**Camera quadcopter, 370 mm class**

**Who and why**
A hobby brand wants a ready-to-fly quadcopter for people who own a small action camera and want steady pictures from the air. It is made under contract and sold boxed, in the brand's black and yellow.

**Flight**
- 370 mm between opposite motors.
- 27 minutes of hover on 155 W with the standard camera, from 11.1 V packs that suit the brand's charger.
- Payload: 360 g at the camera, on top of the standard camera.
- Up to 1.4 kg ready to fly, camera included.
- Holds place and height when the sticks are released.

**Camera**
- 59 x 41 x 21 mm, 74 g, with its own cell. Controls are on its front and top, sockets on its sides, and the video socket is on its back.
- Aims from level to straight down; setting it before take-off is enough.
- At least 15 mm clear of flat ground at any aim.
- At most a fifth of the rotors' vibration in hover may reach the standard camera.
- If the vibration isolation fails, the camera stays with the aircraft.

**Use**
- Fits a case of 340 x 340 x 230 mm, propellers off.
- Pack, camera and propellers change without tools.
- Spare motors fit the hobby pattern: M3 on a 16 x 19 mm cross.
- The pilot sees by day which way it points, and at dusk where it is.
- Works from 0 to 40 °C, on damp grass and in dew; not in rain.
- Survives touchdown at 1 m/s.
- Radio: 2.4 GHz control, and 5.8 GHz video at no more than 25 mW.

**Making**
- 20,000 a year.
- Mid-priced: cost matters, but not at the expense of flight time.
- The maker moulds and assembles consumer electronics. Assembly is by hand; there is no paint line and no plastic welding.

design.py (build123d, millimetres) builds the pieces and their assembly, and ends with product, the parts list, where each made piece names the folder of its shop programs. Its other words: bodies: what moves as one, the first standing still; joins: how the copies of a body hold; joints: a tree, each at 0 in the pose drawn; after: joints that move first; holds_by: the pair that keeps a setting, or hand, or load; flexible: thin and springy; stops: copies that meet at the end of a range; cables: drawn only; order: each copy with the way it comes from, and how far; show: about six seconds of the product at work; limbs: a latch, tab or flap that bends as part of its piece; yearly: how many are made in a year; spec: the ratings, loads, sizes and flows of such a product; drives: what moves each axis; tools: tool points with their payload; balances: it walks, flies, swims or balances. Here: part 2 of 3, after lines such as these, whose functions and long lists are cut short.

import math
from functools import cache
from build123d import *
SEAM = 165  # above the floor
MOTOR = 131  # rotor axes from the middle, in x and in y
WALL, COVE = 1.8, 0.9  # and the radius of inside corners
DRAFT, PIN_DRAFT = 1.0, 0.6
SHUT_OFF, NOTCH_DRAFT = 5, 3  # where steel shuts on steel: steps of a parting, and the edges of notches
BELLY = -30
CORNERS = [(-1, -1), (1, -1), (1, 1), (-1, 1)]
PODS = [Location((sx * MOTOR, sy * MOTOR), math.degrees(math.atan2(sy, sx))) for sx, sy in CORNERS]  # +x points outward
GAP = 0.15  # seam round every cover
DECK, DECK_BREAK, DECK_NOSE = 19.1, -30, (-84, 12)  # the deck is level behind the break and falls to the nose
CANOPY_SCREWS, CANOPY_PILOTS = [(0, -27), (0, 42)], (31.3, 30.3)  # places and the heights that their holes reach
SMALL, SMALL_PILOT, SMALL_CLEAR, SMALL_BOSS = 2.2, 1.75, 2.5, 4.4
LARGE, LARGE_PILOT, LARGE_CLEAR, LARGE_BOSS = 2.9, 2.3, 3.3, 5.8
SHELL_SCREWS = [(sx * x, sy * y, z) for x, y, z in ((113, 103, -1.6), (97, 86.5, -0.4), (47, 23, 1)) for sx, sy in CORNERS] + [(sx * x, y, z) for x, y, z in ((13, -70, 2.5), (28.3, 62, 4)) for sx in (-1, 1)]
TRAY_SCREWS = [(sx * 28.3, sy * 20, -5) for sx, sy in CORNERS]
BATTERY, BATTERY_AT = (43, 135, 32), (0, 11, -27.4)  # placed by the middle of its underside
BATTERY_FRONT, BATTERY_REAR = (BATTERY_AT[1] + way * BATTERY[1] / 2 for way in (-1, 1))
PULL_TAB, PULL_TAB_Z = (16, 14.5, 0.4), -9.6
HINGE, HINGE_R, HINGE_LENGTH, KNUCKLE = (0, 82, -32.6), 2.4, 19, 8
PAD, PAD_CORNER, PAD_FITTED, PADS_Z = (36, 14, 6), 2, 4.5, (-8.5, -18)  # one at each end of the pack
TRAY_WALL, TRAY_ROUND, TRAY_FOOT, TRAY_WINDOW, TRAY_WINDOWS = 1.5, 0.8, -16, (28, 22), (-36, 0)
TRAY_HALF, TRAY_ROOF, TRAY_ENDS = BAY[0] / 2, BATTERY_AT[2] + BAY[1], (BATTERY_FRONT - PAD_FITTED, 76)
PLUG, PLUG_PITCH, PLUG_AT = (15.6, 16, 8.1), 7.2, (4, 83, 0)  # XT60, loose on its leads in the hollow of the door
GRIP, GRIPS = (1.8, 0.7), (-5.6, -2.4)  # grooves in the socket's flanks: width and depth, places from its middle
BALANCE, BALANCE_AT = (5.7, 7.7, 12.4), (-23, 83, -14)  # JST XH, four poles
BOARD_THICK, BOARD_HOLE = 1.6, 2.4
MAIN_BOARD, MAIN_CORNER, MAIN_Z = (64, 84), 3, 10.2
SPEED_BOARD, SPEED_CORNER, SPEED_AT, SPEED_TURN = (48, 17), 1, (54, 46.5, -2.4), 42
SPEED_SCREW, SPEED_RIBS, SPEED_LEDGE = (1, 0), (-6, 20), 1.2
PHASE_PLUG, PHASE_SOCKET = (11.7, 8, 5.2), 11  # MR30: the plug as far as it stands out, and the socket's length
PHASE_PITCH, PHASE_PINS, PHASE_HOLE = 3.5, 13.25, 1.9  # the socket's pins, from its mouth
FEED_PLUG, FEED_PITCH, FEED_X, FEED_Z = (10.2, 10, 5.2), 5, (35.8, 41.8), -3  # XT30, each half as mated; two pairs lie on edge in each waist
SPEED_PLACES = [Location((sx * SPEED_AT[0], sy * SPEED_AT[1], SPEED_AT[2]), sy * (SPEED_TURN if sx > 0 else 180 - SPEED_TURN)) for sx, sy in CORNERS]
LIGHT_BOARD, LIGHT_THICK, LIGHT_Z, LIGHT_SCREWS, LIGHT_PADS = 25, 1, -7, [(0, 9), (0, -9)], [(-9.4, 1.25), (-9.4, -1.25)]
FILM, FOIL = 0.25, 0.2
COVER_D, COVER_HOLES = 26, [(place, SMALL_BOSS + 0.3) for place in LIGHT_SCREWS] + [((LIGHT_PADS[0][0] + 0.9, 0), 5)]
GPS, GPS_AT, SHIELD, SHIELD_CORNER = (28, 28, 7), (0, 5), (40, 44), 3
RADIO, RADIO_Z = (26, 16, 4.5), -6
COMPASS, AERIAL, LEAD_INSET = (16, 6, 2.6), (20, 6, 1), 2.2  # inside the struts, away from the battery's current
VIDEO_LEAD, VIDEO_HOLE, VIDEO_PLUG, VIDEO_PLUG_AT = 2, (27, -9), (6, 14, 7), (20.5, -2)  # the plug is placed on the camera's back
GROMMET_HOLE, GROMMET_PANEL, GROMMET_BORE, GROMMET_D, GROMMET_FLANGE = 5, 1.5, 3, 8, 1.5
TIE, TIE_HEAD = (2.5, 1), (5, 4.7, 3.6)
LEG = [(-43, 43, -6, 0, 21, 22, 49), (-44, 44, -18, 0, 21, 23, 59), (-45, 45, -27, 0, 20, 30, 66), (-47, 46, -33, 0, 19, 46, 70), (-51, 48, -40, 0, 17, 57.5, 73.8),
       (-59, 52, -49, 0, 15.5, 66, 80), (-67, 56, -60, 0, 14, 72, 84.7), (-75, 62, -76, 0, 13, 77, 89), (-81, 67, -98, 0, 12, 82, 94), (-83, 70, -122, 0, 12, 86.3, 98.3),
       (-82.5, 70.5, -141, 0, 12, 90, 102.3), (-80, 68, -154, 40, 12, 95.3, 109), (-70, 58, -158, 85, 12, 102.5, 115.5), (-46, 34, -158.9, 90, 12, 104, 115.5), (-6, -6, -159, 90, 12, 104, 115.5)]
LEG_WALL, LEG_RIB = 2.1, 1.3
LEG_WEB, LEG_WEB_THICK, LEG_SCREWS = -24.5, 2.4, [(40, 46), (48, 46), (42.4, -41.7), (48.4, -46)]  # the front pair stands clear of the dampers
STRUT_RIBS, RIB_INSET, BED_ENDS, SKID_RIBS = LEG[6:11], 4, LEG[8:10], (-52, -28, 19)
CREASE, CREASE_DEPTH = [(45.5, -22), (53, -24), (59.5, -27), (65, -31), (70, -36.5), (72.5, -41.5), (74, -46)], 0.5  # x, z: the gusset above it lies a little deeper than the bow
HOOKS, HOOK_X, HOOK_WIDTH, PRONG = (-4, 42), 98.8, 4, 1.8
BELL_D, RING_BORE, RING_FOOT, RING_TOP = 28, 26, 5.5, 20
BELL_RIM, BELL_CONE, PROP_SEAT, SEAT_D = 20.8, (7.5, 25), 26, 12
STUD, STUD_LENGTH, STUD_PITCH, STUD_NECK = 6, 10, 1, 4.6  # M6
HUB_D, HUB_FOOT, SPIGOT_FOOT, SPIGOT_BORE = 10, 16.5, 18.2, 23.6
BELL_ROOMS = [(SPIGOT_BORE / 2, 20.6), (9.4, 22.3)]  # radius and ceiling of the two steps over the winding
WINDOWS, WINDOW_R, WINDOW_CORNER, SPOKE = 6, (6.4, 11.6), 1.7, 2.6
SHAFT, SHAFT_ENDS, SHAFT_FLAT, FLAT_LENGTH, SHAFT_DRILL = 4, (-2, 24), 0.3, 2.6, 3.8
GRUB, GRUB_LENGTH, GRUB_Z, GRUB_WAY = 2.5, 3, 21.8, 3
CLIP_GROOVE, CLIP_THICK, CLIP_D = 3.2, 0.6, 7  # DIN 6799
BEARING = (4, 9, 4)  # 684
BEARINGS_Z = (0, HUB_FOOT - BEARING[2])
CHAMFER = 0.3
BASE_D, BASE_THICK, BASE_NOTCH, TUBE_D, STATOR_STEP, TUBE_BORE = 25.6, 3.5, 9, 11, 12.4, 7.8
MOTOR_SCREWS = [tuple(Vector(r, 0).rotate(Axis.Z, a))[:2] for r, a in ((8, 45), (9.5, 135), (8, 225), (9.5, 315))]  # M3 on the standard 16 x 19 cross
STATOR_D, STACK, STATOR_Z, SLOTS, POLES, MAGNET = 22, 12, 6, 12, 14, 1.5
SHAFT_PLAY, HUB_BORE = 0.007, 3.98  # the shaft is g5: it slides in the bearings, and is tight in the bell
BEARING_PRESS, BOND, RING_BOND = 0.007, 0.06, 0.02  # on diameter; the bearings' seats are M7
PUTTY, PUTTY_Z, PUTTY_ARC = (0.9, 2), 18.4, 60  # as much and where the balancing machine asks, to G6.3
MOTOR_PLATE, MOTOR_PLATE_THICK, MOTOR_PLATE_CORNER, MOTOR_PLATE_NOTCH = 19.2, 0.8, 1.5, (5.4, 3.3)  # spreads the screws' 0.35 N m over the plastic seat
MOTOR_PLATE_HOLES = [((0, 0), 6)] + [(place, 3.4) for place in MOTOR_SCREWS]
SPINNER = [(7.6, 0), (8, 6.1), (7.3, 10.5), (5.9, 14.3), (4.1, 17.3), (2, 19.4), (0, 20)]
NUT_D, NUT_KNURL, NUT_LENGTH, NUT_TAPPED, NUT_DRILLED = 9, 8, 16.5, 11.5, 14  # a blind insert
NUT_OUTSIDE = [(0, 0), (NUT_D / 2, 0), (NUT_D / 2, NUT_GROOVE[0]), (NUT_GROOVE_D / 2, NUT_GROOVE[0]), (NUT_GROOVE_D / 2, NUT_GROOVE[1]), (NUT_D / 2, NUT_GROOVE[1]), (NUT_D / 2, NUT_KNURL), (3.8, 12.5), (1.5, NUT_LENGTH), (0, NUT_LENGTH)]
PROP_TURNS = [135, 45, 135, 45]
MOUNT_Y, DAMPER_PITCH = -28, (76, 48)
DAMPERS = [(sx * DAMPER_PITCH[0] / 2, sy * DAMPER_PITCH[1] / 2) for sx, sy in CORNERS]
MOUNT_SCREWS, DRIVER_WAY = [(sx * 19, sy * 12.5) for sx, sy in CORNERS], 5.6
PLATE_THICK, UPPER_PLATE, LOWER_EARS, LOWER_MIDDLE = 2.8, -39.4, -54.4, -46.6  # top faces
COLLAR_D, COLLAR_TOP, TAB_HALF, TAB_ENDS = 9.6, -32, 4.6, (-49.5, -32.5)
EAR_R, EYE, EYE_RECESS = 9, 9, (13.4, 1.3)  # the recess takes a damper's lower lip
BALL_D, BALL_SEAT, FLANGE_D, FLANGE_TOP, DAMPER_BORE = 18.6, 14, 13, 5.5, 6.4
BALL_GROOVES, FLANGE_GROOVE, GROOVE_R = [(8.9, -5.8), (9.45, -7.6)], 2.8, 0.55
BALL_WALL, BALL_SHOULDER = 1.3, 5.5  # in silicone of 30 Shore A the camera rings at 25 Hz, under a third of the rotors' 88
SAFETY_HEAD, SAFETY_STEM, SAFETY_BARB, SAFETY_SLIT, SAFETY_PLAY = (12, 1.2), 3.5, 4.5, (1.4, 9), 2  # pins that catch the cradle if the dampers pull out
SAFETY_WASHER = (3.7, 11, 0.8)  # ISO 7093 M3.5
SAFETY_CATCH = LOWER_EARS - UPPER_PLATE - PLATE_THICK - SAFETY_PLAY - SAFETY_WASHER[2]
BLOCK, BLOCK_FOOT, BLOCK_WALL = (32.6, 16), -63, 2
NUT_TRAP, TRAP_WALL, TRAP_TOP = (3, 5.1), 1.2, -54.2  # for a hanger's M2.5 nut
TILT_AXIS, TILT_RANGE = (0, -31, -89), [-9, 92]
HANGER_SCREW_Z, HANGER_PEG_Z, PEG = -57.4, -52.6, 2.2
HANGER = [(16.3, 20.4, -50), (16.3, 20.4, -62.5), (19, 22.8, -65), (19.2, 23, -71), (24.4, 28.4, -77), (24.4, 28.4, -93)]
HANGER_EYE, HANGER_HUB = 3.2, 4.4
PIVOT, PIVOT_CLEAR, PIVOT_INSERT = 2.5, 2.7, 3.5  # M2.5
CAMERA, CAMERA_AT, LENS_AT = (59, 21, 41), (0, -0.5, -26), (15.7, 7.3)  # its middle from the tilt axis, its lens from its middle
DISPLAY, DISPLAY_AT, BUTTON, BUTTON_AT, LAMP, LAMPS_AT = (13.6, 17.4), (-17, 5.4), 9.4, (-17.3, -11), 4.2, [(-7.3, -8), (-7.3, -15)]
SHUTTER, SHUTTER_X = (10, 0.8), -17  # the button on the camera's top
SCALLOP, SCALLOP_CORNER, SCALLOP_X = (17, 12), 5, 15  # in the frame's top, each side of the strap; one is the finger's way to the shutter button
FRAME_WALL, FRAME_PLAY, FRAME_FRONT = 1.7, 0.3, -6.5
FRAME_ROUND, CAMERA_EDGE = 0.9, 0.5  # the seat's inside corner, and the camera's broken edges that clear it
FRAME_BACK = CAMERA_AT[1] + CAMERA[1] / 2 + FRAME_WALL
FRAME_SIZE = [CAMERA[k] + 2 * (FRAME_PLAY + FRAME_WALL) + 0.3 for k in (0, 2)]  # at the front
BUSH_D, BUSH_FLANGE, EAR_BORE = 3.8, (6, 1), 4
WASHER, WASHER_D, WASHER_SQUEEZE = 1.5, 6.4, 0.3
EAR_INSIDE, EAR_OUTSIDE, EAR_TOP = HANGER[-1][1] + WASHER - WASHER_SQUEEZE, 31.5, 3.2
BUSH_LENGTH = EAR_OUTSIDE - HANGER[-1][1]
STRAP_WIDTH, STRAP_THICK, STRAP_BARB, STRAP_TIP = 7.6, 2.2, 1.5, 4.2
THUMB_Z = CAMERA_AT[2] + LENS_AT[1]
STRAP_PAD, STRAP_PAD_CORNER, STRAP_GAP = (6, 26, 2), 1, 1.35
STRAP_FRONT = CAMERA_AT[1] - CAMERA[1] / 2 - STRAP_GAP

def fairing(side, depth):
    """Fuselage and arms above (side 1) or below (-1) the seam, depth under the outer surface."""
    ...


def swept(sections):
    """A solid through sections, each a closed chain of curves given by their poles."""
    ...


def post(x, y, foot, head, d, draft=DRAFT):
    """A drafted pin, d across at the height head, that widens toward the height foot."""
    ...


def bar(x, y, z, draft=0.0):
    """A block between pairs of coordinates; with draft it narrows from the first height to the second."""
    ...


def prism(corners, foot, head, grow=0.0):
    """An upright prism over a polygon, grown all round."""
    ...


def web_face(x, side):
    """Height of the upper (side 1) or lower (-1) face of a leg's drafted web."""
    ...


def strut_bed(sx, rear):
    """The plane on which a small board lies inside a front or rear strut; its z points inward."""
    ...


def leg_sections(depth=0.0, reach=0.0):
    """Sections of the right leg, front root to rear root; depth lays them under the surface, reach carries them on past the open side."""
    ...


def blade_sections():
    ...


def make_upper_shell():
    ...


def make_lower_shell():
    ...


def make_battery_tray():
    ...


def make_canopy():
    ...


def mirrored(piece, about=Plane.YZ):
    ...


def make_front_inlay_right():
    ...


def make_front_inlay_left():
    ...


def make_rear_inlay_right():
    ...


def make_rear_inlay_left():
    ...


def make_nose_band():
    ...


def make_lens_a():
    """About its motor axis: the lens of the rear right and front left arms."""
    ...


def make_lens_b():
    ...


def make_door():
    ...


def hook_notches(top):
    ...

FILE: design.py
@cache
def make_leg_right():
    skid_z, skid_inner, skid_outer = LEG[-1][2], *LEG[-1][5:]
    with BuildPart() as hooks:
        add([Plane.YZ * bar((y - HOOK_WIDTH / 2, y + HOOK_WIDTH / 2), (skid_z - 4.5, skid_z + 4.5), (skid_outer, HOOK_X - 1), 0.7) for y in HOOKS])
        with BuildSketch(Plane.XZ):
            with Locations((HOOK_X, skid_z - 4.45)):
                RectangleRounded(30, 20, 3, align=(Align.MIN, Align.MIN))
        extrude(amount=60, both=True, mode=Mode.INTERSECT)
        add(hook_notches(skid_z + 6), mode=Mode.SUBTRACT)
    with BuildPart() as channel:
        add(swept(leg_sections(LEG_WALL, 3)))
        ribs = [bar((y - 14, y + 14), (web_face(70, -1), web_face(70, 1)), (70, 35.8), PIN_DRAFT) for y in LEG[2][:2]]
        ribs += [bar((y - 12, y + 12), (row[2] - LEG_RIB / 2, row[2] + LEG_RIB / 2), (row[6], row[5] + RIB_INSET), DRAFT) for row in STRUT_RIBS for y in row[:2]]
        ribs += [bar((y - LEG_RIB / 2, y + LEG_RIB / 2), (skid_z - 8, skid_z + 8), (skid_outer, skid_inner + 2), DRAFT) for y in SKID_RIBS]
        beds = [strut_bed(1, rear) * bar((-15, 15), (-0.85, 0.85), (-8, 0), DRAFT) & bar((70, 110), (-100, 100), [row[2] for row in BED_ENDS]) for rear in (0, 1)]
        add([Plane.YZ * rib for rib in ribs] + [hooks.part, *beds], mode=Mode.SUBTRACT)
    with BuildPart() as gusset:
        with BuildSketch(Plane.XZ):
            with BuildLine():
                Spline(*CREASE)
                Polyline(CREASE[-1], (90, CREASE[-1][1]), (90, 0), (15, 0), (15, CREASE[0][1] + 1), CREASE[0])
            make_face()
        extrude(amount=80, both=True)
        add(swept(leg_sections(CREASE_DEPTH, 3)), mode=Mode.SUBTRACT)
    with BuildPart() as leg:
        add(swept(leg_sections()))
        add(gusset.part, mode=Mode.SUBTRACT)
        add(channel.part, mode=Mode.SUBTRACT)
        add(fairing(-1, -GAP), mode=Mode.SUBTRACT)
        add(hooks.part & bar((HOOK_X, skid_inner + 2), (-60, 60), (skid_z - 6, skid_z + 6)))
        add([post(x, y, LEG_WEB + 0.5, LEG_WEB - LEG_WEB_THICK - 0.5, LARGE_CLEAR, 0) for x, y in LEG_SCREWS], mode=Mode.SUBTRACT)
    return leg.part


def make_leg_left():
    return mirrored(make_leg_right())


def spinner():
    with BuildPart() as part:
        with BuildSketch(Plane.XZ):
            with BuildLine():
                Spline(*SPINNER[1:], tangents=[(-0.03, 1), (-1, 0.12)])
                Polyline(SPINNER[-1], (0, 0), *SPINNER[:2])
            make_face()
        revolve(axis=Axis.Z)
    return part.part


def nut_outside():
    """The moulding locks into the groove against thrust, and into the knurl against torque."""
    return turned(NUT_OUTSIDE)


@cache
def make_propeller_ccw():
    with BuildPart() as propeller:
        add(spinner().rotate(Axis.Z, 90))
        with PolarLocations(0, 2):
            add(swept(blade_sections()))
        add(nut_outside(), mode=Mode.SUBTRACT)
    return propeller.part


def make_propeller_cw():
    return mirrored(make_propeller_ccw(), Plane.XZ)


@cache
def make_propeller_nut():
    bore, drill = STUD / 2, (STUD - STUD_PITCH) / 2
    with BuildPart() as nut:
        add(nut_outside())
        add(turned([(0, 0), (bore, 0), (bore, NUT_TAPPED), (drill, NUT_TAPPED), (drill, NUT_DRILLED - drill * math.tan(math.radians(20))), (0, NUT_DRILLED)]), mode=Mode.SUBTRACT)
    return nut.part


# ---- Motor, built about the middle of its foot


def turned(profile):
    with BuildPart() as part:
        with BuildSketch(Plane.XZ):
            with BuildLine():
                Polyline(*profile, close=True)
            make_face()
        revolve(axis=Axis.Z)
    return part.part


def bell_windows():
    with BuildSketch() as windows:
        Circle(WINDOW_R[1])
        Circle(WINDOW_R[0], mode=Mode.SUBTRACT)
        with PolarLocations(BELL_D / 4, WINDOWS, 180 / WINDOWS):
            Rectangle(BELL_D / 2, SPOKE, mode=Mode.SUBTRACT)
        fillet(windows.vertices(), WINDOW_CORNER)
    return windows.sketch


BELL_OUTSIDE = [(0, PROP_SEAT + STUD_LENGTH), (STUD / 2 - 0.7, PROP_SEAT + STUD_LENGTH), (STUD / 2, PROP_SEAT + STUD_LENGTH - 0.7), (STUD / 2, PROP_SEAT + 2), (STUD_NECK / 2, PROP_SEAT + 2), (STUD_NECK / 2, PROP_SEAT),
                (SEAT_D / 2, PROP_SEAT), (SEAT_D / 2, BELL_CONE[1]), BELL_CONE, (BELL_D / 2, BELL_RIM), (BELL_D / 2, RING_TOP)]
BELL_UNDERSIDE = [(2.8, HUB_FOOT), (2.8, HUB_FOOT + 0.6), (HUB_D / 2, HUB_FOOT + 0.6), (HUB_D / 2, SPIGOT_FOOT), (RING_BORE / 2 - CHAMFER, SPIGOT_FOOT), ((RING_BORE - RING_BOND) / 2, SPIGOT_FOOT + CHAMFER), ((RING_BORE - RING_BOND) / 2, RING_TOP)]
BELL_BORE = [(HUB_BORE / 2 + 0.15, HUB_FOOT), (HUB_BORE / 2, HUB_FOOT + 0.15), (HUB_BORE / 2, SHAFT_ENDS[1]), (SHAFT_DRILL / 2, SHAFT_ENDS[1]), (SHAFT_DRILL / 2, SHAFT_ENDS[1] + 0.6), (0, SHAFT_ENDS[1] + 0.6)]
BASE_OUTSIDE = [(TUBE_D / 2 - CHAMFER, HUB_FOOT), ((TUBE_D - BOND) / 2, HUB_FOOT - CHAMFER), ((TUBE_D - BOND) / 2, STATOR_Z), (STATOR_STEP / 2, STATOR_Z), (STATOR_STEP / 2, BASE_THICK), (BASE_D / 2, BASE_THICK), (BASE_D / 2, 0)]
BEARING_SEAT = [(BEARING[1] / 2 + CHAMFER, 0), ((BEARING[1] - BEARING_PRESS) / 2, CHAMFER), ((BEARING[1] - BEARING_PRESS) / 2, BEARING[2]), (TUBE_BORE / 2, BEARING[2])]  # radius and depth


@cache
def make_bell():
    with BuildPart() as bell:
        add(turned(BELL_OUTSIDE + BELL_UNDERSIDE[::-1] + BELL_BORE))
        for r, ceiling in BELL_ROOMS:
            with BuildSketch():
                Circle(r)
                Circle(HUB_D / 2, mode=Mode.SUBTRACT)
            extrude(amount=ceiling, mode=Mode.SUBTRACT)
        extrude(bell_windows(), amount=PROP_SEAT, mode=Mode.SUBTRACT)
        with BuildSketch(Plane.YZ):
            with Locations((0, GRUB_Z)):
                Circle(GRUB / 2)
        extrude(amount=WINDOW_R[0] + 0.5, mode=Mode.SUBTRACT)
        add(Plane.YZ * post(0, GRUB_Z, BELL_D, WINDOW_R[1] - 2, GRUB_WAY, 0), mode=Mode.SUBTRACT)  # way in for the grub screw
    return bell.part


def make_flux_ring():
    r, bore = BELL_D / 2, RING_BORE / 2
    return turned([(bore, RING_FOOT + 0.3), (bore + 0.3, RING_FOOT), (r - 0.2, RING_FOOT), (r, RING_FOOT + 0.2), (r, RING_TOP), (bore + 0.2, RING_TOP), (bore, RING_TOP - 0.2)])


def make_motor_base():
    with BuildPart() as base:
        add(turned(BASE_OUTSIDE + BEARING_SEAT + [(r, HUB_FOOT - depth) for r, depth in BEARING_SEAT[::-1]]))
        with BuildSketch():
            with PolarLocations(BASE_D / 2, 4):
                Circle(BASE_NOTCH / 2)
            with Locations(*MOTOR_SCREWS):
                Circle(1.5)
        extrude(amount=BASE_THICK, mode=Mode.SUBTRACT)
    return base.part


def make_motor_shaft():
    r, (foot, head) = (SHAFT - SHAFT_PLAY) / 2, SHAFT_ENDS
    with BuildPart() as shaft:
        add(turned([(0, foot), (r - 0.3, foot), (r, foot + 0.3), (r, -CLIP_THICK - 0.05), (CLIP_GROOVE / 2, -CLIP_THICK - 0.05), (CLIP_GROOVE / 2, 0), (r, 0), (r, head - 0.3), (r - 0.3, head), (0, head)]))
        add(bar((SHAFT / 2 - SHAFT_FLAT, SHAFT), (-r, r), (GRUB_Z - FLAT_LENGTH / 2, GRUB_Z + FLAT_LENGTH / 2)), mode=Mode.SUBTRACT)  # its upper end holds the bell against thrust
    return shaft.part


def motor_plate_corners():
    """A square, notched for the light board's bosses."""
    half, (width, depth) = MOTOR_PLATE / 2, MOTOR_PLATE_NOTCH
    edge = [(half, half), (width / 2, half), (width / 2, half - depth), (-width / 2, half - depth), (-width / 2, half), (-half, half)]
    return edge + [(-x, -y) for x, y in edge]


def make_motor_plate():
    with BuildSketch() as outline:
        Polygon(*motor_plate_corners(), align=None)
        fillet(outline.vertices(), MOTOR_PLATE_CORNER)
    return sheet(outline.sketch, MOTOR_PLATE_THICK, MOTOR_PLATE_HOLES)


def make_balancing_putty():
    with BuildPart() as putty:
        with BuildSketch(Plane.XZ):
            with Locations((SPIGOT_BORE / 2, PUTTY_Z)):
                Rectangle(*PUTTY, align=(Align.MAX, Align.MIN))
        revolve(axis=Axis.Z, revolution_arc=PUTTY_ARC)
    return putty.part


def make_stator_core():
    with BuildPart() as core:
        with BuildSketch(Plane.XY.offset(STATOR_Z)):
            Circle(STATOR_D / 2)
            Circle(STATOR_D / 2 - 0.8, mode=Mode.SUBTRACT)
            with PolarLocations(STATOR_D / 2, SLOTS, 180 / SLOTS):
                Rectangle(3, 1.3, mode=Mode.SUBTRACT)
            with PolarLocations(8.5, SLOTS):
                Rectangle(4.2, 1.7)
            Circle(6.8)
            Circle(TUBE_D / 2, mode=Mode.SUBTRACT)
        extrude(amount=STACK)
    return core.part


def make_stator_winding():
    with BuildPart() as coil:
        with BuildSketch(Plane.YZ.offset(6.9)):
            with Locations((0, STATOR_Z + STACK / 2)):
                RectangleRounded(3.5, STACK + 3.6, 1.6)
                Rectangle(1.7, STACK, mode=Mode.SUBTRACT)
        extrude(amount=3)
    with BuildPart() as winding:
        with PolarLocations(0, SLOTS):
            add(coil.part)
        add(turned([(7.4, STATOR_Z - 2.1), (9.4, STATOR_Z - 2.1), (9.4, STATOR_Z - 1.2), (7.4, STATOR_Z - 1.2)]))  # the wires from coil to coil
    return winding.part


def make_magnets():
    r = (RING_BORE - BOND) / 2
    with BuildPart() as magnets:
        with BuildSketch(Plane.XY.offset(STATOR_Z)):
            Circle(r)
            Circle(r - MAGNET, mode=Mode.SUBTRACT)
            with PolarLocations(r - MAGNET, POLES):
                Rectangle(2 * MAGNET - 0.8, 0.9, mode=Mode.SUBTRACT)
        extrude(amount=STACK)
    return magnets.part


def ring(bore, d, height):
    return turned([(bore / 2, 0), (d / 2, 0), (d / 2, height), (bore / 2, height)])


def make_bearing_inner():
    return ring(BEARING[0], 5.6, BEARING[2])


def make_bearing_outer():
    r, width = BEARING[1] / 2, BEARING[2]
    return turned([(3.7, 0), (r - 0.15, 0), (r, 0.15), (r, width - 0.15), (r - 0.15, width), (3.7, width), (3.7, width - 0.3), (2.85, width - 0.3), (2.85, 0.3), (3.7, 0.3)])


def make_circlip():
    with BuildPart() as clip:
        with BuildSketch():
            Circle(CLIP_D / 2)
            Circle(CLIP_GROOVE / 2, mode=Mode.SUBTRACT)
            Polygon((0, -1.35), (4, -1.9), (4, 1.9), (0, 1.35), align=None, mode=Mode.SUBTRACT)
        extrude(amount=CLIP_THICK)
    return clip.part


# ---- Screws: the head bears on z = 0


def screw(d, length, head, height, tip, socket=0.0):
    with BuildPart() as part:
        point = [(0, -length), (0.1 * d, -length), (d / 2, 0.8 * d - length)] if tip else [(0, -length), (0.38 * d, -length), (d / 2, 0.12 * d - length)]
        crown = [(head / 2, 0.15 * height), (0.4 * head, 0.65 * height), (0.22 * head, height)] if socket else [(head / 2, 0.55 * height), (0.33 * head, height)]
        add(turned(point + [(d / 2, 0), (head / 2, 0)] + crown + [(0, height)]))
        with BuildSketch(Plane.XY.offset(height)):
            if socket:
                RegularPolygon(socket / 2, 6, major_radius=False)
            else:
                Rectangle(0.55 * head, 0.13 * head)
                Rectangle(0.13 * head, 0.55 * head)
        extrude(amount=-0.6 * height, mode=Mode.SUBTRACT)
    return part.part


def make_small_screw(length):
    return screw(SMALL, length, 4.2, 1.83, True)


def make_large_screw():
    return screw(LARGE, 9.5, 5.5, 2.41, True)


def make_motor_screw():
    return screw(3, 6, 5.7, 1.65, False, 2)


def make_pivot_screw(length):
    return screw(PIVOT, length, 4.7, 1.3, False, 1.5)


def make_grub_screw():
    with BuildPart() as grub:
        add(turned([(0, -GRUB_LENGTH), (0.95, -GRUB_LENGTH), (GRUB / 2, 0.3 - GRUB_LENGTH), (GRUB / 2, 0), (0, 0)]))
        with BuildSketch():
            RegularPolygon(0.65, 6, major_radius=False)
        extrude(amount=-1.2, mode=Mode.SUBTRACT)
    return grub.part


def make_hanger_nut():
    with BuildPart() as nut:
        with BuildSketch():
            RegularPolygon(2.5, 6, major_radius=False)
            Circle(PIVOT / 2, mode=Mode.SUBTRACT)
        extrude(amount=2)
        add(turned([(PIVOT / 2, 2), (2.35, 2), (2, 2.75), (PIVOT / 2, 2.75)]))  # nylon collar
    return nut.part


def make_insert():
    return turned([(PIVOT / 2, -4), (PIVOT_INSERT / 2, -4), (PIVOT_INSERT / 2, 0), (PIVOT / 2, 0)])


def make_pivot_bush():
    """The screw draws it hard onto the insert; its length sets the squeeze of the friction washer."""
    bore, r, rim, top = PIVOT_CLEAR / 2, BUSH_D / 2, BUSH_FLANGE[0] / 2, BUSH_LENGTH + BUSH_FLANGE[1]
    return turned([(bore, 0), (r - 0.15, 0), (r, 0.15), (r, BUSH_LENGTH), (rim, BUSH_LENGTH), (rim, top), (bore, top)])


# ---- Boards, modules and battery, each standing on z = 0


def sheet(outline, thickness, holes=()):
    with BuildPart() as part:
        with BuildSketch():
            add(outline)
            for place, d in holes:
                with Locations(place):
                    Circle(d / 2, mode=Mode.SUBTRACT)
        extrude(amount=thickness)
    return part.part


def make_main_board():
    return sheet(RectangleRounded(*MAIN_BOARD, MAIN_CORNER), BOARD_THICK, [((x, y), BOARD_HOLE) for x, y, z in TRAY_SCREWS])


def make_speed_board():
    return sheet(RectangleRounded(*SPEED_BOARD, SPEED_CORNER), BOARD_THICK, [(SPEED_SCREW, BOARD_HOLE)] + [((SPEED_BOARD[0] / 2 - PHASE_PINS, k * PHASE_PITCH), PHASE_HOLE) for k in (-1, 0, 1)])


def make_light_board():
    return sheet(Circle(LIGHT_BOARD / 2), LIGHT_THICK, [(place, BOARD_HOLE) for place in LIGHT_SCREWS])


def make_cover_sheet():
    return sheet(Circle(COVER_D / 2), FILM, COVER_HOLES)


def make_shield_foil():
    return sheet(RectangleRounded(*SHIELD, SHIELD_CORNER), FOIL)


def make_battery_pad():
    return sheet(RectangleRounded(*PAD[:2], PAD_CORNER), PAD[2])


def make_strap_pad():
    return sheet(RectangleRounded(*STRAP_PAD[:2], STRAP_PAD_CORNER), STRAP_PAD[2])


def make_friction_washer():
    return sheet(Circle(WASHER_D / 2), WASHER, [((0, 0), EAR_BORE)])


def module(size, can):
    """A small bought board with its chip, can or ceramic patch."""
    with BuildPart() as part:
        with BuildSketch():
            RectangleRounded(*size[:2], 1)
        extrude(amount=1.2)
        with BuildSketch():
            RectangleRounded(*can, 0.8)
        extrude(amount=size[2])
    return part.part


def make_gps():
    return module(GPS, (25, 25))


def make_compass():
    return module(COMPASS, (3, 3))


def make_radio():
    return module(RADIO, (20, 13))


def make_battery():
    with BuildPart() as battery:
        Box(*BATTERY, align=(Align.CENTER, Align.CENTER, Align.MIN))
        fillet(battery.edges(), 3)
        with BuildSketch(Plane.XY.offset(PULL_TAB_Z - BATTERY_AT[2])):
            with Locations((0, BATTERY[1] / 2)):
                RectangleRounded(PULL_TAB[0], 2 * PULL_TAB[1], 4)
        extrude(amount=PULL_TAB[2])
    return battery.part


def make_aerial():
    return sheet(RectangleRounded(*AERIAL[:2], 1), AERIAL[2])


def make_grommet():
    with BuildPart() as grommet:
        with Locations((0, 0, GROMMET_FLANGE / 2), (0, 0, -GROMMET_PANEL - GROMMET_FLANGE / 2)):
            Cylinder(GROMMET_D / 2, GROMMET_FLANGE)
        fillet(grommet.edges(), 0.4 * GROMMET_FLANGE)
        with Locations((0, 0, -GROMMET_PANEL / 2)):
            Cylinder(GROMMET_HOLE / 2, GROMMET_PANEL)
            Cylinder(GROMMET_BORE / 2, GROMMET_PANEL + 2 * GROMMET_FLANGE, mode=Mode.SUBTRACT)
    return grommet.part


def make_cable_tie():
    """Drawn tight round the video lead, which runs along y."""
    r, (width, thick) = VIDEO_LEAD / 2, TIE
    with BuildPart() as tie:
        with Locations((-r - thick / 2, 0, -r - TIE_HEAD[2] / 2)):
            Box(*TIE_HEAD)
            fillet(tie.edges().filter_by(Axis.Z), TIE_HEAD[0] / 5)
            fillet(tie.faces().sort_by(Axis.Z)[0].edges(), thick / 3)
            Box(2 * thick, width + 0.6, TIE_HEAD[2], mode=Mode.SUBTRACT)  # the slot for the tail
            Box(thick, width, TIE_HEAD[2])  # the tail, cut flush
        with BuildSketch(Plane.XZ):
            Circle(r + thick)
            Rectangle(r + thick, r + thick, align=Align.MAX)
            Circle(r, mode=Mode.SUBTRACT)
            Rectangle(r, r, align=Align.MAX, mode=Mode.SUBTRACT)
        extrude(amount=width / 2, both=True)
    return tie.part


def video_tongue(grow=0.0):
    return bar((-1.5 - grow, 1.5 + grow), (-5 - grow, 5 + grow), (-4, 0))


def make_video_plug():
    with BuildPart() as plug:
        with BuildSketch():
            RectangleRounded(*VIDEO_PLUG[:2], 1.5)
        extrude(amount=VIDEO_PLUG[2])
        add(video_tongue(0.02))
    return plug.part


def make_balance_plug():
    with BuildPart() as plug:
        Box(*BALANCE)
        with BuildSketch(Plane.XZ.offset(-BALANCE[1] / 2)):
            with GridLocations(0, 2.5, 1, 4):
                Rectangle(1, 1)
        extrude(amount=4, mode=Mode.SUBTRACT)
    return plug.part


def plug_body(length, inset=0.0):
    """The keyed XT60 section, along +y from the origin."""
    with BuildPart() as body:
        with BuildSketch(Plane.XZ):
            with Locations((0, PLUG[2] / 2)):
                Rectangle(PLUG[0] - 2 * inset, PLUG[2] - 2 * inset)
            chamfer(vertices().group_by(Axis.X)[0], 2.4 - inset / 2)
        extrude(amount=-length)
    return body.part


def make_power_socket():
    with BuildPart() as socket:
        add(plug_body(PLUG[1]).moved(Location((0, -PLUG[1]))))
        add(plug_body(8, 0.9).moved(Location((0, -8))), mode=Mode.SUBTRACT)
        add([bar((sx * (PLUG[0] / 2 - GRIP[1]), sx * PLUG[0]), (y - (PLUG[1] + GRIP[0]) / 2, y - (PLUG[1] - GRIP[0]) / 2), (0, PLUG[2])) for sx in (-1, 1) for y in GRIPS], mode=Mode.SUBTRACT)
    return socket.part


def make_battery_plug():
    with BuildPart() as plug:
        add([plug_body(8), plug_body(7.6, 0.88).moved(Location((0, -7.6)))])
    return plug.part


def keyed_shell(width, length, height, inset=0.0):
    """The section of an XT30 or MR30, round on one side, along +y from the origin."""
    with BuildPart() as body:
        with BuildSketch(Plane.XZ):
            Rectangle(width - 2 * inset, height - 2 * inset)
            fillet(vertices().group_by(Axis.X)[0], 2 - inset)
        extrude(amount=-length)
    return body.part


def make_feed_plug():
    with BuildPart() as plug:
        add(keyed_shell(*FEED_PLUG))
        add(keyed_shell(FEED_PLUG[0], 5.4, FEED_PLUG[2], 0.6), mode=Mode.SUBTRACT)
    return plug.part


def make_feed_socket():
    with BuildPart() as socket:
        add([keyed_shell(*FEED_PLUG).moved(Location((0, -FEED_PLUG[1]))), keyed_shell(FEED_PLUG[0], 5, FEED_PLUG[2], 0.58)])
    return socket.part


def make_phase_plug():
    with BuildPart() as plug:
        add([keyed_shell(*PHASE_PLUG), keyed_shell(PHASE_PLUG[0], 5, PHASE_PLUG[2], 0.58).moved(Location((0, -5)))])
    return plug.part


def make_phase_socket():
    width, _, height = PHASE_PLUG
    with BuildPart() as socket:
        add(keyed_shell(width, PHASE_SOCKET, height).moved(Location((0, -PHASE_SOCKET))))
        add(keyed_shell(width, 5.4, height, 0.6).moved(Location((0, -5.4))), mode=Mode.SUBTRACT)
        for x in (-PHASE_PITCH, 0, PHASE_PITCH):
            add([post(x, -PHASE_PINS, -height / 2 - BOARD_THICK - 1, 0.75, PHASE_HOLE - 0.2, 0), Plane.XZ * post(x, 0, PHASE_SOCKET - 1, PHASE_PINS, 1.2, 0)])
    return socket.part


# ---- Camera mount: the plates are built about the middle of the dampers, at the heights of the airframe


def plate_outline(waist, nose):
    """Four ears on a panel that is drawn in to waist at the sides and to nose at the ends."""
    x, y = DAMPERS[2]
    with BuildSketch() as outline:
        quarter = [(waist, 0), (waist, y - 12.4), (x - 2, y - EAR_R + 0.4), (x, y), (x - 2, y + EAR_R - 0.4), (16, nose), (0, nose)]
        half = quarter[1:-1] + [(-a, b) for a, b in quarter[-2:0:-1]]
        Polygon(*half, *[(-a, -b) for a, b in half], align=None)
        fillet([v for v in outline.vertices() if abs(v.X) < x - 5], 2)
        with Locations(*DAMPERS):
            Circle(EAR_R)
            Circle(EYE / 2, mode=Mode.SUBTRACT)
    return outline.sketch


def make_upper_plate():
    nose, under = DAMPER_PITCH[1] / 2 - 3, UPPER_PLATE - PLATE_THICK
    with BuildPart() as plate:
        extrude(Plane.XY.offset(UPPER_PLATE) * plate_outline(26, nose), amount=-PLATE_THICK)
        add([bar((-TAB_HALF, TAB_HALF), (-nose - 2.6, -nose + 0.4), (under, TAB_ENDS[1]), DRAFT), bar((-TAB_HALF, TAB_HALF), (-nose - 2.6, -nose - 0.4), (under, TAB_ENDS[0]), DRAFT)])
        add([bar((-10.5, 10.5), (y - 0.9, y + 0.9), (UPPER_PLATE, COLLAR_TOP), DRAFT) for y in (-15, 15)] + [post(x, y, UPPER_PLATE, COLLAR_TOP, COLLAR_D) for x, y in MOUNT_SCREWS])
        add([post(x, y, COLLAR_TOP + 1, UPPER_PLATE, LARGE_BOSS + 0.3, 1.5) for x, y in MOUNT_SCREWS], mode=Mode.SUBTRACT)
        with BuildSketch(Plane.XY.offset(UPPER_PLATE)):
            RectangleRounded(22, 22, 6)
            with Locations(*MOUNT_SCREWS):
                Circle(LARGE_CLEAR / 2)
        extrude(amount=-PLATE_THICK, mode=Mode.SUBTRACT)
    return plate.part


def plate_crank(top, bottom):
    """The lower plate's front view: a layer from top to bottom, both measured down from its upper face."""
    line = [(-55, LOWER_EARS), (-25.5, LOWER_EARS), (-17.5, LOWER_MIDDLE), (17.5, LOWER_MIDDLE), (25.5, LOWER_EARS), (55, LOWER_EARS)]
    under = lambda d: [(x - math.copysign(0.3 * min(max(d, 0), PLATE_THICK), x), z - d) for x, z in line]
    with BuildPart() as part:
        with BuildSketch(Plane.XZ):
            Polygon(*under(bottom), *under(top)[::-1], align=None)
        extrude(amount=45, both=True)
    return part.part


def block_room(grow=0.0):
    """The hollow of the block under the lower plate."""
    y, x, half = TILT_AXIS[1] - MOUNT_Y, BLOCK[0] / 2 - BLOCK_WALL + grow, BLOCK[1] / 2 - BLOCK_WALL + grow
    return bar((-x - 0.13, x + 0.13), (y - half, y + half), (LOWER_MIDDLE + 1, BLOCK_FOOT + BLOCK_WALL - grow), 0.6)

def nut_trap():
    """The right one, about the middle of the block: the nut drops in from above and lies on the screw's axis."""
    (thick, flats), wall = NUT_TRAP, BLOCK[0] / 2 - BLOCK_WALL
    back, half, floor = wall - thick, flats / 2 + 0.07, BLOCK_FOOT + BLOCK_WALL
    point = HANGER_SCREW_Z - flats / math.sqrt(3)
    with BuildPart() as trap:
        add(bar((back - TRAP_WALL - 0.2, wall + 1), (-half - TRAP_WALL - 0.1, half + TRAP_WALL + 0.1), (floor - 0.5, TRAP_TOP), PIN_DRAFT))
        bed = Plane.YZ * prism([(0, point), (flats, point + flats / math.sqrt(3)), (flats, LOWER_MIDDLE), (-flats, LOWER_MIDDLE), (-flats, point + flats / math.sqrt(3))], 0, 20)
        add(bar((back - 0.07, 20), (-half, half), (TRAP_TOP + 1, floor), PIN_DRAFT) & bed, mode=Mode.SUBTRACT)
        add(bar((0, back + 1), (-PIVOT_CLEAR / 2 - 0.1, PIVOT_CLEAR / 2 + 0.1), (TRAP_TOP + 1, HANGER_SCREW_Z - PIVOT_CLEAR / 2), PIN_DRAFT), mode=Mode.SUBTRACT)
    return trap.part


def make_lower_plate():
    y = TILT_AXIS[1] - MOUNT_Y
    with BuildPart() as plate:
        extrude(Plane.XY.offset(-40) * plate_outline(BLOCK[0] / 2, DAMPER_PITCH[1] / 2 - 4), amount=-25)
        add(plate_crank(0, PLATE_THICK), mode=Mode.INTERSECT)
        add([post(*place, UPPER_PLATE, BLOCK_FOOT, DRIVER_WAY, 0) for place in MOUNT_SCREWS], mode=Mode.SUBTRACT)  # a driver's way to the mount screws
        with BuildSketch(Plane.YZ):
            with Locations((y, LOWER_MIDDLE - PLATE_THICK)):
                Trapezoid(BLOCK[1], LOWER_MIDDLE - PLATE_THICK - BLOCK_FOOT, 90 - DRAFT, rotation=180, align=(Align.CENTER, Align.MIN))
        extrude(amount=BLOCK[0] / 2, both=True)
        add([block_room()] + [post(*place, LOWER_EARS - 4, LOWER_EARS - PLATE_THICK + EYE_RECESS[1], EYE_RECESS[0]) for place in DAMPERS], mode=Mode.SUBTRACT)
        add([Location((0, y, 0), turn) * nut_trap() for turn in (0, 180)])
        add([Plane.YZ * post(y, z, sx * 20, sx * (BLOCK[0] / 2 - BLOCK_WALL - 1), d, 0) for sx in (-1, 1) for z, d in ((HANGER_SCREW_Z, PIVOT_CLEAR), (HANGER_PEG_Z, PEG + 0.1))], mode=Mode.SUBTRACT)
    return plate.part


def damper_hollow(reach=0.0):
    bore, low = DAMPER_BORE / 2, LOWER_EARS - UPPER_PLATE
    with BuildPart() as hollow:
        with BuildSketch(Plane.XZ):
            with BuildLine():
                roof, floor = -PLATE_THICK - BALL_WALL, low + BALL_WALL
                Polyline((BALL_SHOULDER, roof), (bore, roof), (bore, FLANGE_TOP + reach), (0, FLANGE_TOP + reach), (0, low - PLATE_THICK - 1), (bore, low - PLATE_THICK - 1), (bore, floor), (BALL_SHOULDER, floor))
                ThreePointArc((BALL_SHOULDER, floor), (BALL_D / 2 - BALL_WALL, (roof + floor) / 2), (BALL_SHOULDER, roof))
            make_face()
        revolve(axis=Axis.Z)
    return hollow.part


def make_damper():
    """Built on the top face of the upper plate."""
    neck, seat, low = EYE / 2, BALL_SEAT / 2, LOWER_EARS - UPPER_PLATE
    foot, lip = low - PLATE_THICK, EYE_RECESS[0] / 2 - 0.2
    with BuildPart() as damper:
        with BuildSketch(Plane.XZ):
            with BuildLine():
                Polyline((seat, low), (neck, low), (neck, foot + EYE_RECESS[1]), (lip, foot + EYE_RECESS[1]), (lip - 0.4, foot), (0, foot), (0, FLANGE_TOP), (FLANGE_D / 2 - 0.6, FLANGE_TOP), (FLANGE_D / 2, FLANGE_TOP - 0.6),
                         (FLANGE_D / 2, 0), (neck, 0), (neck, -PLATE_THICK), (seat, -PLATE_THICK))
                ThreePointArc((seat, -PLATE_THICK), (BALL_D / 2, (low - PLATE_THICK) / 2), (seat, low))
            make_face()
            with Locations(*BALL_GROOVES, (FLANGE_D / 2 + 0.15, FLANGE_GROOVE)):
                Circle(GROOVE_R, mode=Mode.SUBTRACT)
        revolve(axis=Axis.Z)
        add(damper_hollow(1), mode=Mode.SUBTRACT)
    return damper.part


def make_safety_pin():
    """Built as the damper is, whose bore grips its collar. Its slit tip snaps through a washer that hangs clear under the lower plate."""
    (head, thick), stem, barb, collar, tip = SAFETY_HEAD, SAFETY_STEM / 2, SAFETY_BARB / 2, DAMPER_BORE / 2 + 0.1, SAFETY_CATCH - 2.5
    with BuildPart() as pin:
        add(turned([(0, tip), (stem - 0.4, tip), (barb, SAFETY_CATCH - 0.5), (barb, SAFETY_CATCH), (stem, SAFETY_CATCH), (stem, FLANGE_TOP - 3), (collar, FLANGE_TOP - 1.5), (collar, FLANGE_TOP),
                    (head / 2, FLANGE_TOP + 0.05), (head / 2, FLANGE_TOP + thick), (0, FLANGE_TOP + thick + 0.2)]))
        with BuildSketch(Plane.YZ):
            with Locations((0, tip)):
                SlotOverall(2 * SAFETY_SLIT[1], SAFETY_SLIT[0], rotation=90)
        extrude(amount=SAFETY_BARB, both=True, mode=Mode.SUBTRACT)
        add([bar((sx * 1.5, sx * SAFETY_BARB), (-SAFETY_BARB, SAFETY_BARB), (tip, SAFETY_CATCH)) for sx in (-1, 1)], mode=Mode.SUBTRACT)  # flats, so that the closed tip passes
    return pin.part


def make_safety_washer():
    return ring(*SAFETY_WASHER)


def make_hanger():
    """The right hanger, about the tilt axis; turned round, it is the left one."""
    z0 = TILT_AXIS[2]
    with BuildPart() as hanger:
        with BuildSketch(Plane.XZ):
            Polygon(*[(b, z - z0) for a, b, z in HANGER[::-1]], *[(a, z - z0) for a, b, z in HANGER], align=None)
        extrude(amount=10, both=True)
        with BuildSketch(Plane.YZ):
            top = HANGER[0][2] - z0 - HANGER_HUB - 0.2
            Polygon((-HANGER_EYE, 0), (HANGER_EYE, 0), (HANGER_EYE, 13), (HANGER_HUB, 24), (HANGER_HUB, top), (-HANGER_HUB, top), (-HANGER_HUB, 24), (-HANGER_EYE, 13), align=None)
            Circle(HANGER_EYE)
            with Locations((0, top)):
                Circle(HANGER_HUB)
        extrude(amount=40, mode=Mode.INTERSECT)
        add(Plane.YZ * post(0, HANGER_PEG_Z - z0, HANGER[0][0], HANGER[0][0] - 1.8, PEG - 0.1))
        add([Plane.YZ * post(0, z, 10, 40, d, 0) for z, d in ((0, PIVOT_INSERT), (HANGER_SCREW_Z - z0, PIVOT_CLEAR))], mode=Mode.SUBTRACT)
    return hanger.part


def frame_pocket(grow=0.0, reach=0.0):
    """The camera's seat, 59 x 41 with 0.3 a side."""
    floor = FRAME_BACK - FRAME_WALL + grow
    with BuildPart() as pocket:
        with BuildSketch(Plane.XZ.shift_origin((0, 0, CAMERA_AT[2])).offset(-floor)):
            RectangleRounded(CAMERA[0] + 2 * (FRAME_PLAY + grow) - 0.2, CAMERA[2] + 2 * (FRAME_PLAY + grow) - 0.2, 1.8 + grow)
        extrude(amount=floor - FRAME_FRONT + reach, taper=-0.7)
        fillet(pocket.faces().sort_by(Axis.Y)[-1].edges(), FRAME_ROUND + grow)
    return pocket.part


def side_windows():
    """Open to the front, for the camera's buttons and sockets."""
    return Plane.XZ * bar((-40, 40), (CAMERA_AT[2] - 14, CAMERA_AT[2] + 16), (-FRAME_FRONT, -2), 8)


def scallops():
    with BuildPart() as notches:
        with BuildSketch(Plane.XY.offset(CAMERA_AT[2])):
            with Locations(*[(sx * SCALLOP_X, FRAME_FRONT - 1) for sx in (-1, 1)]):
                Trapezoid(SCALLOP[0], SCALLOP[1] + 1, 90 - NOTCH_DRAFT, align=(Align.CENTER, Align.MIN))
            fillet(vertices().group_by(Axis.Y)[-1], SCALLOP_CORNER)
        extrude(amount=FRAME_SIZE[1] / 2 + 3)
    return notches.part


def make_camera_frame():
    """About the tilt axis."""
    face, top, bottom = Plane.XZ.shift_origin((0, 0, CAMERA_AT[2])), CAMERA_AT[2] + FRAME_SIZE[1] / 2, CAMERA_AT[2] - FRAME_SIZE[1] / 2
    rib = lambda x, z, back, draft=DRAFT: Plane.XZ * bar(x, z, (-FRAME_FRONT, -back), draft)
    with BuildPart() as frame:
        with BuildSketch(face.offset(-FRAME_FRONT)):
            RectangleRounded(*FRAME_SIZE, 3.5)
        extrude(amount=FRAME_FRONT - FRAME_BACK, taper=DRAFT)
        for sx in (-1, 1):
            add([rib((sx * (EAR_INSIDE - 0.07), sx * (EAR_OUTSIDE + 0.07)), (top - 4, EAR_TOP), HANGER_EYE + 0.4, 0.6), rib((sx * (HANGER[-1][0] - 0.4), sx * (EAR_OUTSIDE + 0.5)), (top - 3, 2.5), -HANGER_EYE - 0.4)])
            add([rib((sx * (STRAP_WIDTH / 2 + 0.1), sx * (STRAP_WIDTH / 2 + 1.8)), z, FRAME_BACK + STRAP_TIP + 0.5, PIN_DRAFT) for z in ((top - 1.4, top + 2.6), (bottom - 3.2, bottom + 1.4))])  # they guide the strap and guard its tips
        add(frame_pocket(0, 1), mode=Mode.SUBTRACT)
        add([side_windows(), scallops(), *(Plane.YZ * post(0, 0, sx * 40, sx * (EAR_INSIDE - 0.5), EAR_BORE, 0) for sx in (-1, 1))], mode=Mode.SUBTRACT)
        with BuildSketch(face):
            RectangleRounded(CAMERA[0] - 10, CAMERA[2] - 10, 4)
        extrude(amount=-FRAME_BACK, mode=Mode.SUBTRACT)
    return frame.part


def make_camera_strap():
    """A clip round the camera and its frame; both barbs catch behind the frame, and a foam pad draws them tight."""
    front, reach = STRAP_FRONT, FRAME_SIZE[1] / 2
    leg = [(front, reach), (FRAME_FRONT, reach), (FRAME_BACK, reach - 0.3), (FRAME_BACK, reach - 0.3 - STRAP_BARB), (FRAME_BACK + 0.6, reach - 0.3 - STRAP_BARB), (FRAME_BACK + STRAP_TIP, reach + 0.3),
           (FRAME_BACK + STRAP_TIP, reach + STRAP_THICK - 0.3), (front - 0.6, reach + STRAP_THICK), (front - STRAP_THICK, reach + STRAP_THICK - 1)]
    with BuildPart() as strap:
        with BuildSketch(Plane.YZ) as profile:
            with BuildLine():
                Polyline(*[(y, CAMERA_AT[2] + z) for y, z in leg], *[(y, CAMERA_AT[2] - z) for y, z in leg[::-1]], close=True)
            make_face()
        extrude(profile.sketch, amount=STRAP_WIDTH / 2, both=True, taper=0.7)
        with BuildSketch(Plane.YZ):
            with Locations((-5, CAMERA_AT[2] + reach + 7.5)):
                Circle(4.6)
                Rectangle(9.2, 7, align=(Align.CENTER, Align.MAX))
                Circle(2, mode=Mode.SUBTRACT)
        extrude(amount=1.6, both=True)  # finger ring
        with BuildSketch(Plane.XZ.offset(STRAP_THICK - 0.2 - front)):
            with Locations((0, THUMB_Z)):
                Ellipse(STRAP_WIDTH / 2 - 0.3, 5)
        extrude(amount=0.7)  # thumb pad
    return strap.part


VIDEO_PORT = Location((VIDEO_PLUG_AT[0], CAMERA[1] / 2, VIDEO_PLUG_AT[1]), (-90, 0, 0))


def make_camera_body():
    """The camera's body, face and display are built about its middle."""
    front = Plane.XZ.offset(CAMERA[1] / 2 - 1.2)
    with BuildPart() as body:
        with BuildSketch(front):
            RectangleRounded(CAMERA[0], CAMERA[2], 2.4)
        extrude(amount=1.2 - CAMERA[1])
        chamfer(body.edges().group_by(Axis.Y)[-1], CAMERA_EDGE)
        with BuildSketch(front):
            with Locations(LENS_AT):
                RectangleRounded(23.4, 23.4, 6)
        extrude(amount=3)
        with BuildSketch(front):
            with Locations(LENS_AT):
                Circle(11.4)
        extrude(amount=8.6)
        chamfer(body.edges().group_by(Axis.Y)[0], 1)
        with BuildSketch(front.offset(8.6)):
            with Locations(LENS_AT):
                Circle(8.6)
        extrude(amount=-2.5, taper=40, mode=Mode.SUBTRACT)
        add(VIDEO_PORT * video_tongue(), mode=Mode.SUBTRACT)
    return body.part


def make_camera_face():
    front = Plane.XZ.offset(CAMERA[1] / 2)
    with BuildPart() as face:
        with BuildSketch(front):
            RectangleRounded(CAMERA[0], CAMERA[2], 2.4)
        extrude(amount=-1.2)
        chamfer(face.edges().group_by(Axis.Y)[0], CAMERA_EDGE)
        with BuildSketch(front):
            with Locations(LENS_AT):
                RectangleRounded(23.4, 23.4, 6)
            with Locations(DISPLAY_AT):
                RectangleRounded(*DISPLAY, 0.8)
            with Locations(BUTTON_AT):
                Circle(BUTTON / 2 + 0.7)
            with Locations(*LAMPS_AT):
                Circle(LAMP / 2)
        extrude(amount=-1.2, mode=Mode.SUBTRACT)
    return face.part


def make_camera_display():
    with BuildPart() as display:
        with BuildSketch(Plane.XZ.offset(CAMERA[1] / 2 - 1.2)):
            with Locations(DISPLAY_AT):
                RectangleRounded(*DISPLAY, 0.8)
        extrude(amount=0.9)
    return display.part


def make_camera_button():
    return turned([(0, 0), (BUTTON / 2, 0), (BUTTON / 2, 1.2), (BUTTON / 2 - 0.5, 1.6), (0, 1.6)])


def make_camera_shutter():
    d, height = SHUTTER
    return turned([(0, 0), (d / 2, 0), (d / 2, height / 2), (d / 2 - 0.5, height), (0, height)])


def make_camera_lamp():
    return turned([(0, 0), (LAMP / 2, 0), (LAMP / 2, 1), (0, 1)])


def make_camera_lens():
    with BuildPart() as lens:
        with BuildSketch():
            with BuildLine():
                Polyline((0, -2.6), (0, 0), (6.2, 0))
                TangentArc((0, -2.6), (6.2, 0), tangent=(1, 0))
            make_face()
        revolve(axis=Axis.Y)
    return lens.part


# ---- Where things stand

AIR = Location((0, 0, SEAM))
MOUNT = AIR * Location((0, MOUNT_Y, 0))
TILT = AIR * Location(TILT_AXIS)
MOTORS = [AIR * place for place in PODS]
ROTORS = [AIR * Location((sx * MOTOR, sy * MOTOR, 0), turn) for (sx, sy), turn in zip(CORNERS, PROP_TURNS)]
PROPS = [place * Location((0, 0, PROP_SEAT)) for place in ROTORS]
SIDES = [Location((0, 0, 0), turn) for turn in (0, 180)]
UPWARD, OUTWARD, INWARD = (180, 0, 0), (0, 90, 0), (0, -90, 0)
RADIOS = [AIR * side * Location((TRAY_HALF + TRAY_WALL, 0, TRAY_ROOF), (0, PIN_DRAFT, 0)) * Location((0, 0, RADIO_Z - TRAY_ROOF)) * Plane.YZ.location for side in SIDES]
PADS = [AIR * Location((0, TRAY_ENDS[0], TRAY_ROOF), (-PIN_DRAFT, 0, 0)) * Location((0, 0, PADS_Z[0] - TRAY_ROOF), (-90, 0, 0)), AIR * Location((0, BATTERY_REAR + PAD_FITTED, PADS_Z[1]), (90, 0, 0))]
POWER = AIR * Plane(PLUG_AT, x_dir=(0, 0, 1), z_dir=(0, 1, 0)).location
FEEDS = [AIR * Location((sx * FEED_X[sy > 0], 0, FEED_Z), 90 - 90 * sy) * Rotation(*OUTWARD) for sx, sy in CORNERS]
PHASES = [AIR * place * Location((SPEED_BOARD[0] / 2, 0, BOARD_THICK + PHASE_PLUG[2] / 2), -90) for place in SPEED_PLACES]
SAFETY = [MOUNT * Location((x, y, UPPER_PLATE)) for x, y in DAMPERS[2:]]

if __name__ == "__main__":
    long_screw, short_screw, large_screw, motor_screw = make_small_screw(9.5), make_small_screw(6.5), make_large_screw(), make_motor_screw()
    base, core, winding, magnets, flux_ring, shaft = make_motor_base(), make_stator_core(), make_stator_winding(), make_magnets(), make_flux_ring(), make_motor_shaft()
    inner, outer, clip, grub = make_bearing_inner(), make_bearing_outer(), make_circlip(), make_grub_screw()
    lens_b, propeller_cw, damper, hanger, camera = make_lens_b(), make_propeller_cw(), make_damper(), make_hanger(), TILT * Location(CAMERA_AT)
    assembly = Compound(children=[
        AIR * make_lower_shell(),  # Lower shell-1
        AIR * make_upper_shell(),  # Upper shell-1
        AIR * make_canopy(),  # Canopy-1
        AIR * make_nose_band(),  # Nose band-1
        AIR * make_front_inlay_right(),  # Front inlay right-1
        AIR * make_front_inlay_left(),  # Front inlay left-1
        AIR * make_rear_inlay_right(),  # Rear inlay right-1
        AIR * make_rear_inlay_left(),  # Rear inlay left-1
        *[place * make_lens_a() for place in MOTORS[::2]],  # Lens A
        *[place * lens_b for place in MOTORS[1::2]],  # Lens B
        *[AIR * Location((x, y, z - WALL), UPWARD) * long_screw for x, y, z in SHELL_SCREWS],  # Shell screw
        *[AIR * Location((x, y, DECK - WALL), UPWARD) * long_screw for x, y in CANOPY_SCREWS],  # Canopy screw
        AIR * make_leg_right(),  # Leg right-1
        AIR * make_leg_left(),  # Leg left-1
        *[AIR * Location((sx * x, y, web_face(x, -1)), UPWARD) * large_screw for sx in (1, -1) for x, y in LEG_SCREWS],  # Leg screw
        AIR * make_battery_tray(),  # Battery tray-1
        *[AIR * Location((x, y, z - WALL), UPWARD) * long_screw for x, y, z in TRAY_SCREWS],  # Tray screw
        *[place * make_battery_pad() for place in PADS],  # Battery pad
        AIR * Location(BATTERY_AT) * make_battery(),  # Battery-1
        POWER * make_battery_plug(),  # Battery plug-1
        POWER * make_power_socket(),  # Power socket-1
        AIR * Location(BALANCE_AT) * make_balance_plug(),  # Balance plug-1
        AIR * make_door(),  # Battery door-1
        AIR * Location(HINGE, OUTWARD) * Location((0, 0, HINGE_LENGTH / 2)) * make_small_screw(HINGE_LENGTH),  # Hinge screw-1
        AIR * Location((0, 0, MAIN_Z)) * make_main_board(),  # Main board-1
        *[AIR * place * make_speed_board() for place in SPEED_PLACES],  # Speed controller
        *[place * make_feed_plug() for place in FEEDS],  # Feed plug
        *[place * make_feed_socket() for place in FEEDS],  # Feed socket
        *[place * make_phase_socket() for place in PHASES],  # Phase socket
        *[place * make_phase_plug() for place in PHASES],  # Phase plug
        *[place * Location((0, 0, LIGHT_Z), UPWARD) * make_light_board() for place in MOTORS],  # Light board
        *[place * Location((0, 0, LIGHT_Z)) * make_cover_sheet() for place in MOTORS],  # Cover sheet
        *[AIR * Location((x, y, MAIN_Z + BOARD_THICK)) * short_screw for x, y, z in TRAY_SCREWS],  # Board screw
        *[AIR * place * Location((*SPEED_SCREW, BOARD_THICK)) * short_screw for place in SPEED_PLACES],  # Controller screw
        *[place * Location((x, y, LIGHT_Z - LIGHT_THICK), UPWARD) * short_screw for place in MOTORS for x, y in LIGHT_SCREWS],  # Light screw
        AIR * Location((*GPS_AT, DECK)) * make_shield_foil(),  # Shield foil-1
        AIR * Location((*GPS_AT, DECK + FOIL)) * make_gps(),  # GPS module-1
        AIR * strut_bed(1, False).location * make_compass(),  # Compass module-1
        RADIOS[0] * make_radio(),  # Video sender-1
        RADIOS[1] * make_radio(),  # Receiver-1
        *[AIR * strut_bed(sx, True).location * make_aerial() for sx in (1, -1)],  # Aerial
        AIR * Location((*VIDEO_HOLE, BELLY), UPWARD) * make_grommet(),  # Grommet-1
        AIR * Location((*VIDEO_HOLE, BELLY + GROMMET_PANEL + GROMMET_FLANGE + TIE_HEAD[1] / 2), (90, 0, 0)) * make_cable_tie(),  # Cable tie-1
        *[place * base for place in MOTORS],  # Motor base
        *[place * Location((0, 0, -WALL - MOTOR_PLATE_THICK)) * make_motor_plate() for place in MOTORS],  # Motor plate
        *[place * Location((x, y, -WALL - MOTOR_PLATE_THICK), UPWARD) * motor_screw for place in MOTORS for x, y in MOTOR_SCREWS],  # Motor screw
        *[place * core for place in MOTORS],  # Stator core
        *[place * winding for place in MOTORS],  # Stator winding
        *[place * Location((0, 0, z)) * outer for place in MOTORS for z in BEARINGS_Z],  # Bearing outer ring
        *[place * Location((0, 0, z)) * inner for place in ROTORS for z in BEARINGS_Z],  # Bearing inner ring
        *[place * make_bell() for place in ROTORS[::2]],  # Bell left-hand
        *[place * make_bell() for place in ROTORS[1::2]],  # Bell right-hand
        *[place * flux_ring for place in ROTORS],  # Flux ring
        *[place * magnets for place in ROTORS],  # Rotor magnets
        *[place * Rotation(0, 0, 180 - PUTTY_ARC / 2) * make_balancing_putty() for place in ROTORS],  # Balancing putty
        *[place * shaft for place in ROTORS],  # Motor shaft
        *[place * Location((SHAFT / 2 - SHAFT_FLAT + GRUB_LENGTH, 0, GRUB_Z), OUTWARD) * grub for place in ROTORS],  # Grub screw
        *[place * Location((0, 0, -CLIP_THICK)) * clip for place in ROTORS],  # Circlip
        *[place * propeller_cw for place in PROPS[::2]],  # Propeller clockwise
        *[place * make_propeller_ccw() for place in PROPS[1::2]],  # Propeller anticlockwise
        *[place * make_propeller_nut() for place in PROPS[::2]],  # Propeller nut left-hand
        *[place * make_propeller_nut() for place in PROPS[1::2]],  # Propeller nut right-hand
        MOUNT * make_upper_plate(),  # Upper damper plate-1
        *[MOUNT * Location((x, y, UPPER_PLATE - PLATE_THICK), UPWARD) * large_screw for x, y in MOUNT_SCREWS],  # Mount screw
        *[MOUNT * Location((x, y, UPPER_PLATE)) * damper for x, y in DAMPERS],  # Damper
        *[place * make_safety_pin() for place in SAFETY],  # Safety pin
        *[place * Location((0, 0, SAFETY_CATCH)) * make_safety_washer() for place in SAFETY],  # Safety washer
        MOUNT * make_lower_plate(),  # Lower damper plate-1
        *[TILT * side * hanger for side in SIDES],  # Hanger
        *[TILT * side * Location((HANGER[0][1], 0, HANGER_SCREW_Z - TILT_AXIS[2]), OUTWARD) * make_pivot_screw(10) for side in SIDES],  # Hanger screw
        *[TILT * side * Location((BLOCK[0] / 2 - BLOCK_WALL, 0, HANGER_SCREW_Z - TILT_AXIS[2]), INWARD) * make_hanger_nut() for side in SIDES],  # Hanger nut
        *[TILT * side * Location((HANGER[-1][1], 0, 0), OUTWARD) * make_insert() for side in SIDES],  # Pivot insert
        *[TILT * side * Location((HANGER[-1][1], 0, 0), OUTWARD) * make_friction_washer() for side in SIDES],  # Friction washer
        *[TILT * side * Location((HANGER[-1][1], 0, 0), OUTWARD) * make_pivot_bush() for side in SIDES],  # Pivot bush
        *[TILT * side * Location((EAR_OUTSIDE + BUSH_FLANGE[1], 0, 0), OUTWARD) * make_pivot_screw(8) for side in SIDES],  # Pivot screw
        TILT * make_camera_frame(),  # Camera frame-1
        TILT * make_camera_strap(),  # Camera strap-1
        TILT * Location((0, STRAP_FRONT, THUMB_Z), (-90, 0, 0)) * make_strap_pad(),  # Strap pad-1
        camera * VIDEO_PORT * make_video_plug(),  # Video plug-1
        camera * make_camera_body(),  # Camera body-1
        camera * make_camera_face(),  # Camera face-1
        camera * make_camera_display(),  # Camera display-1
        camera * Plane.XZ.location * Location((*BUTTON_AT, CAMERA[1] / 2 - 1.2)) * make_camera_button(),  # Camera button-1
        camera * Location((SHUTTER_X, 0, CAMERA[2] / 2)) * make_camera_shutter(),  # Camera shutter-1
        *[camera * Plane.XZ.location * Location((*place, CAMERA[1] / 2 - 1.2)) * make_camera_lamp() for place in LAMPS_AT],  # Camera lamp
        camera * Location((LENS_AT[0], -CAMERA[1] / 2 - 4.9, LENS_AT[1])) * make_camera_lens(),  # Camera lens-1
    ])


# ---- The product

UP, DOWN, FORWARD, BACK, RIGHT, LEFT = [0, 0, 1], [0, 0, -1], [0, -1, 0], [0, 1, 0], [1, 0, 0], [-1, 0, 0]
ROTOR_NAMES = ["front left rotor", "front right rotor", "rear right rotor", "rear left rotor"]  # as seen from the front
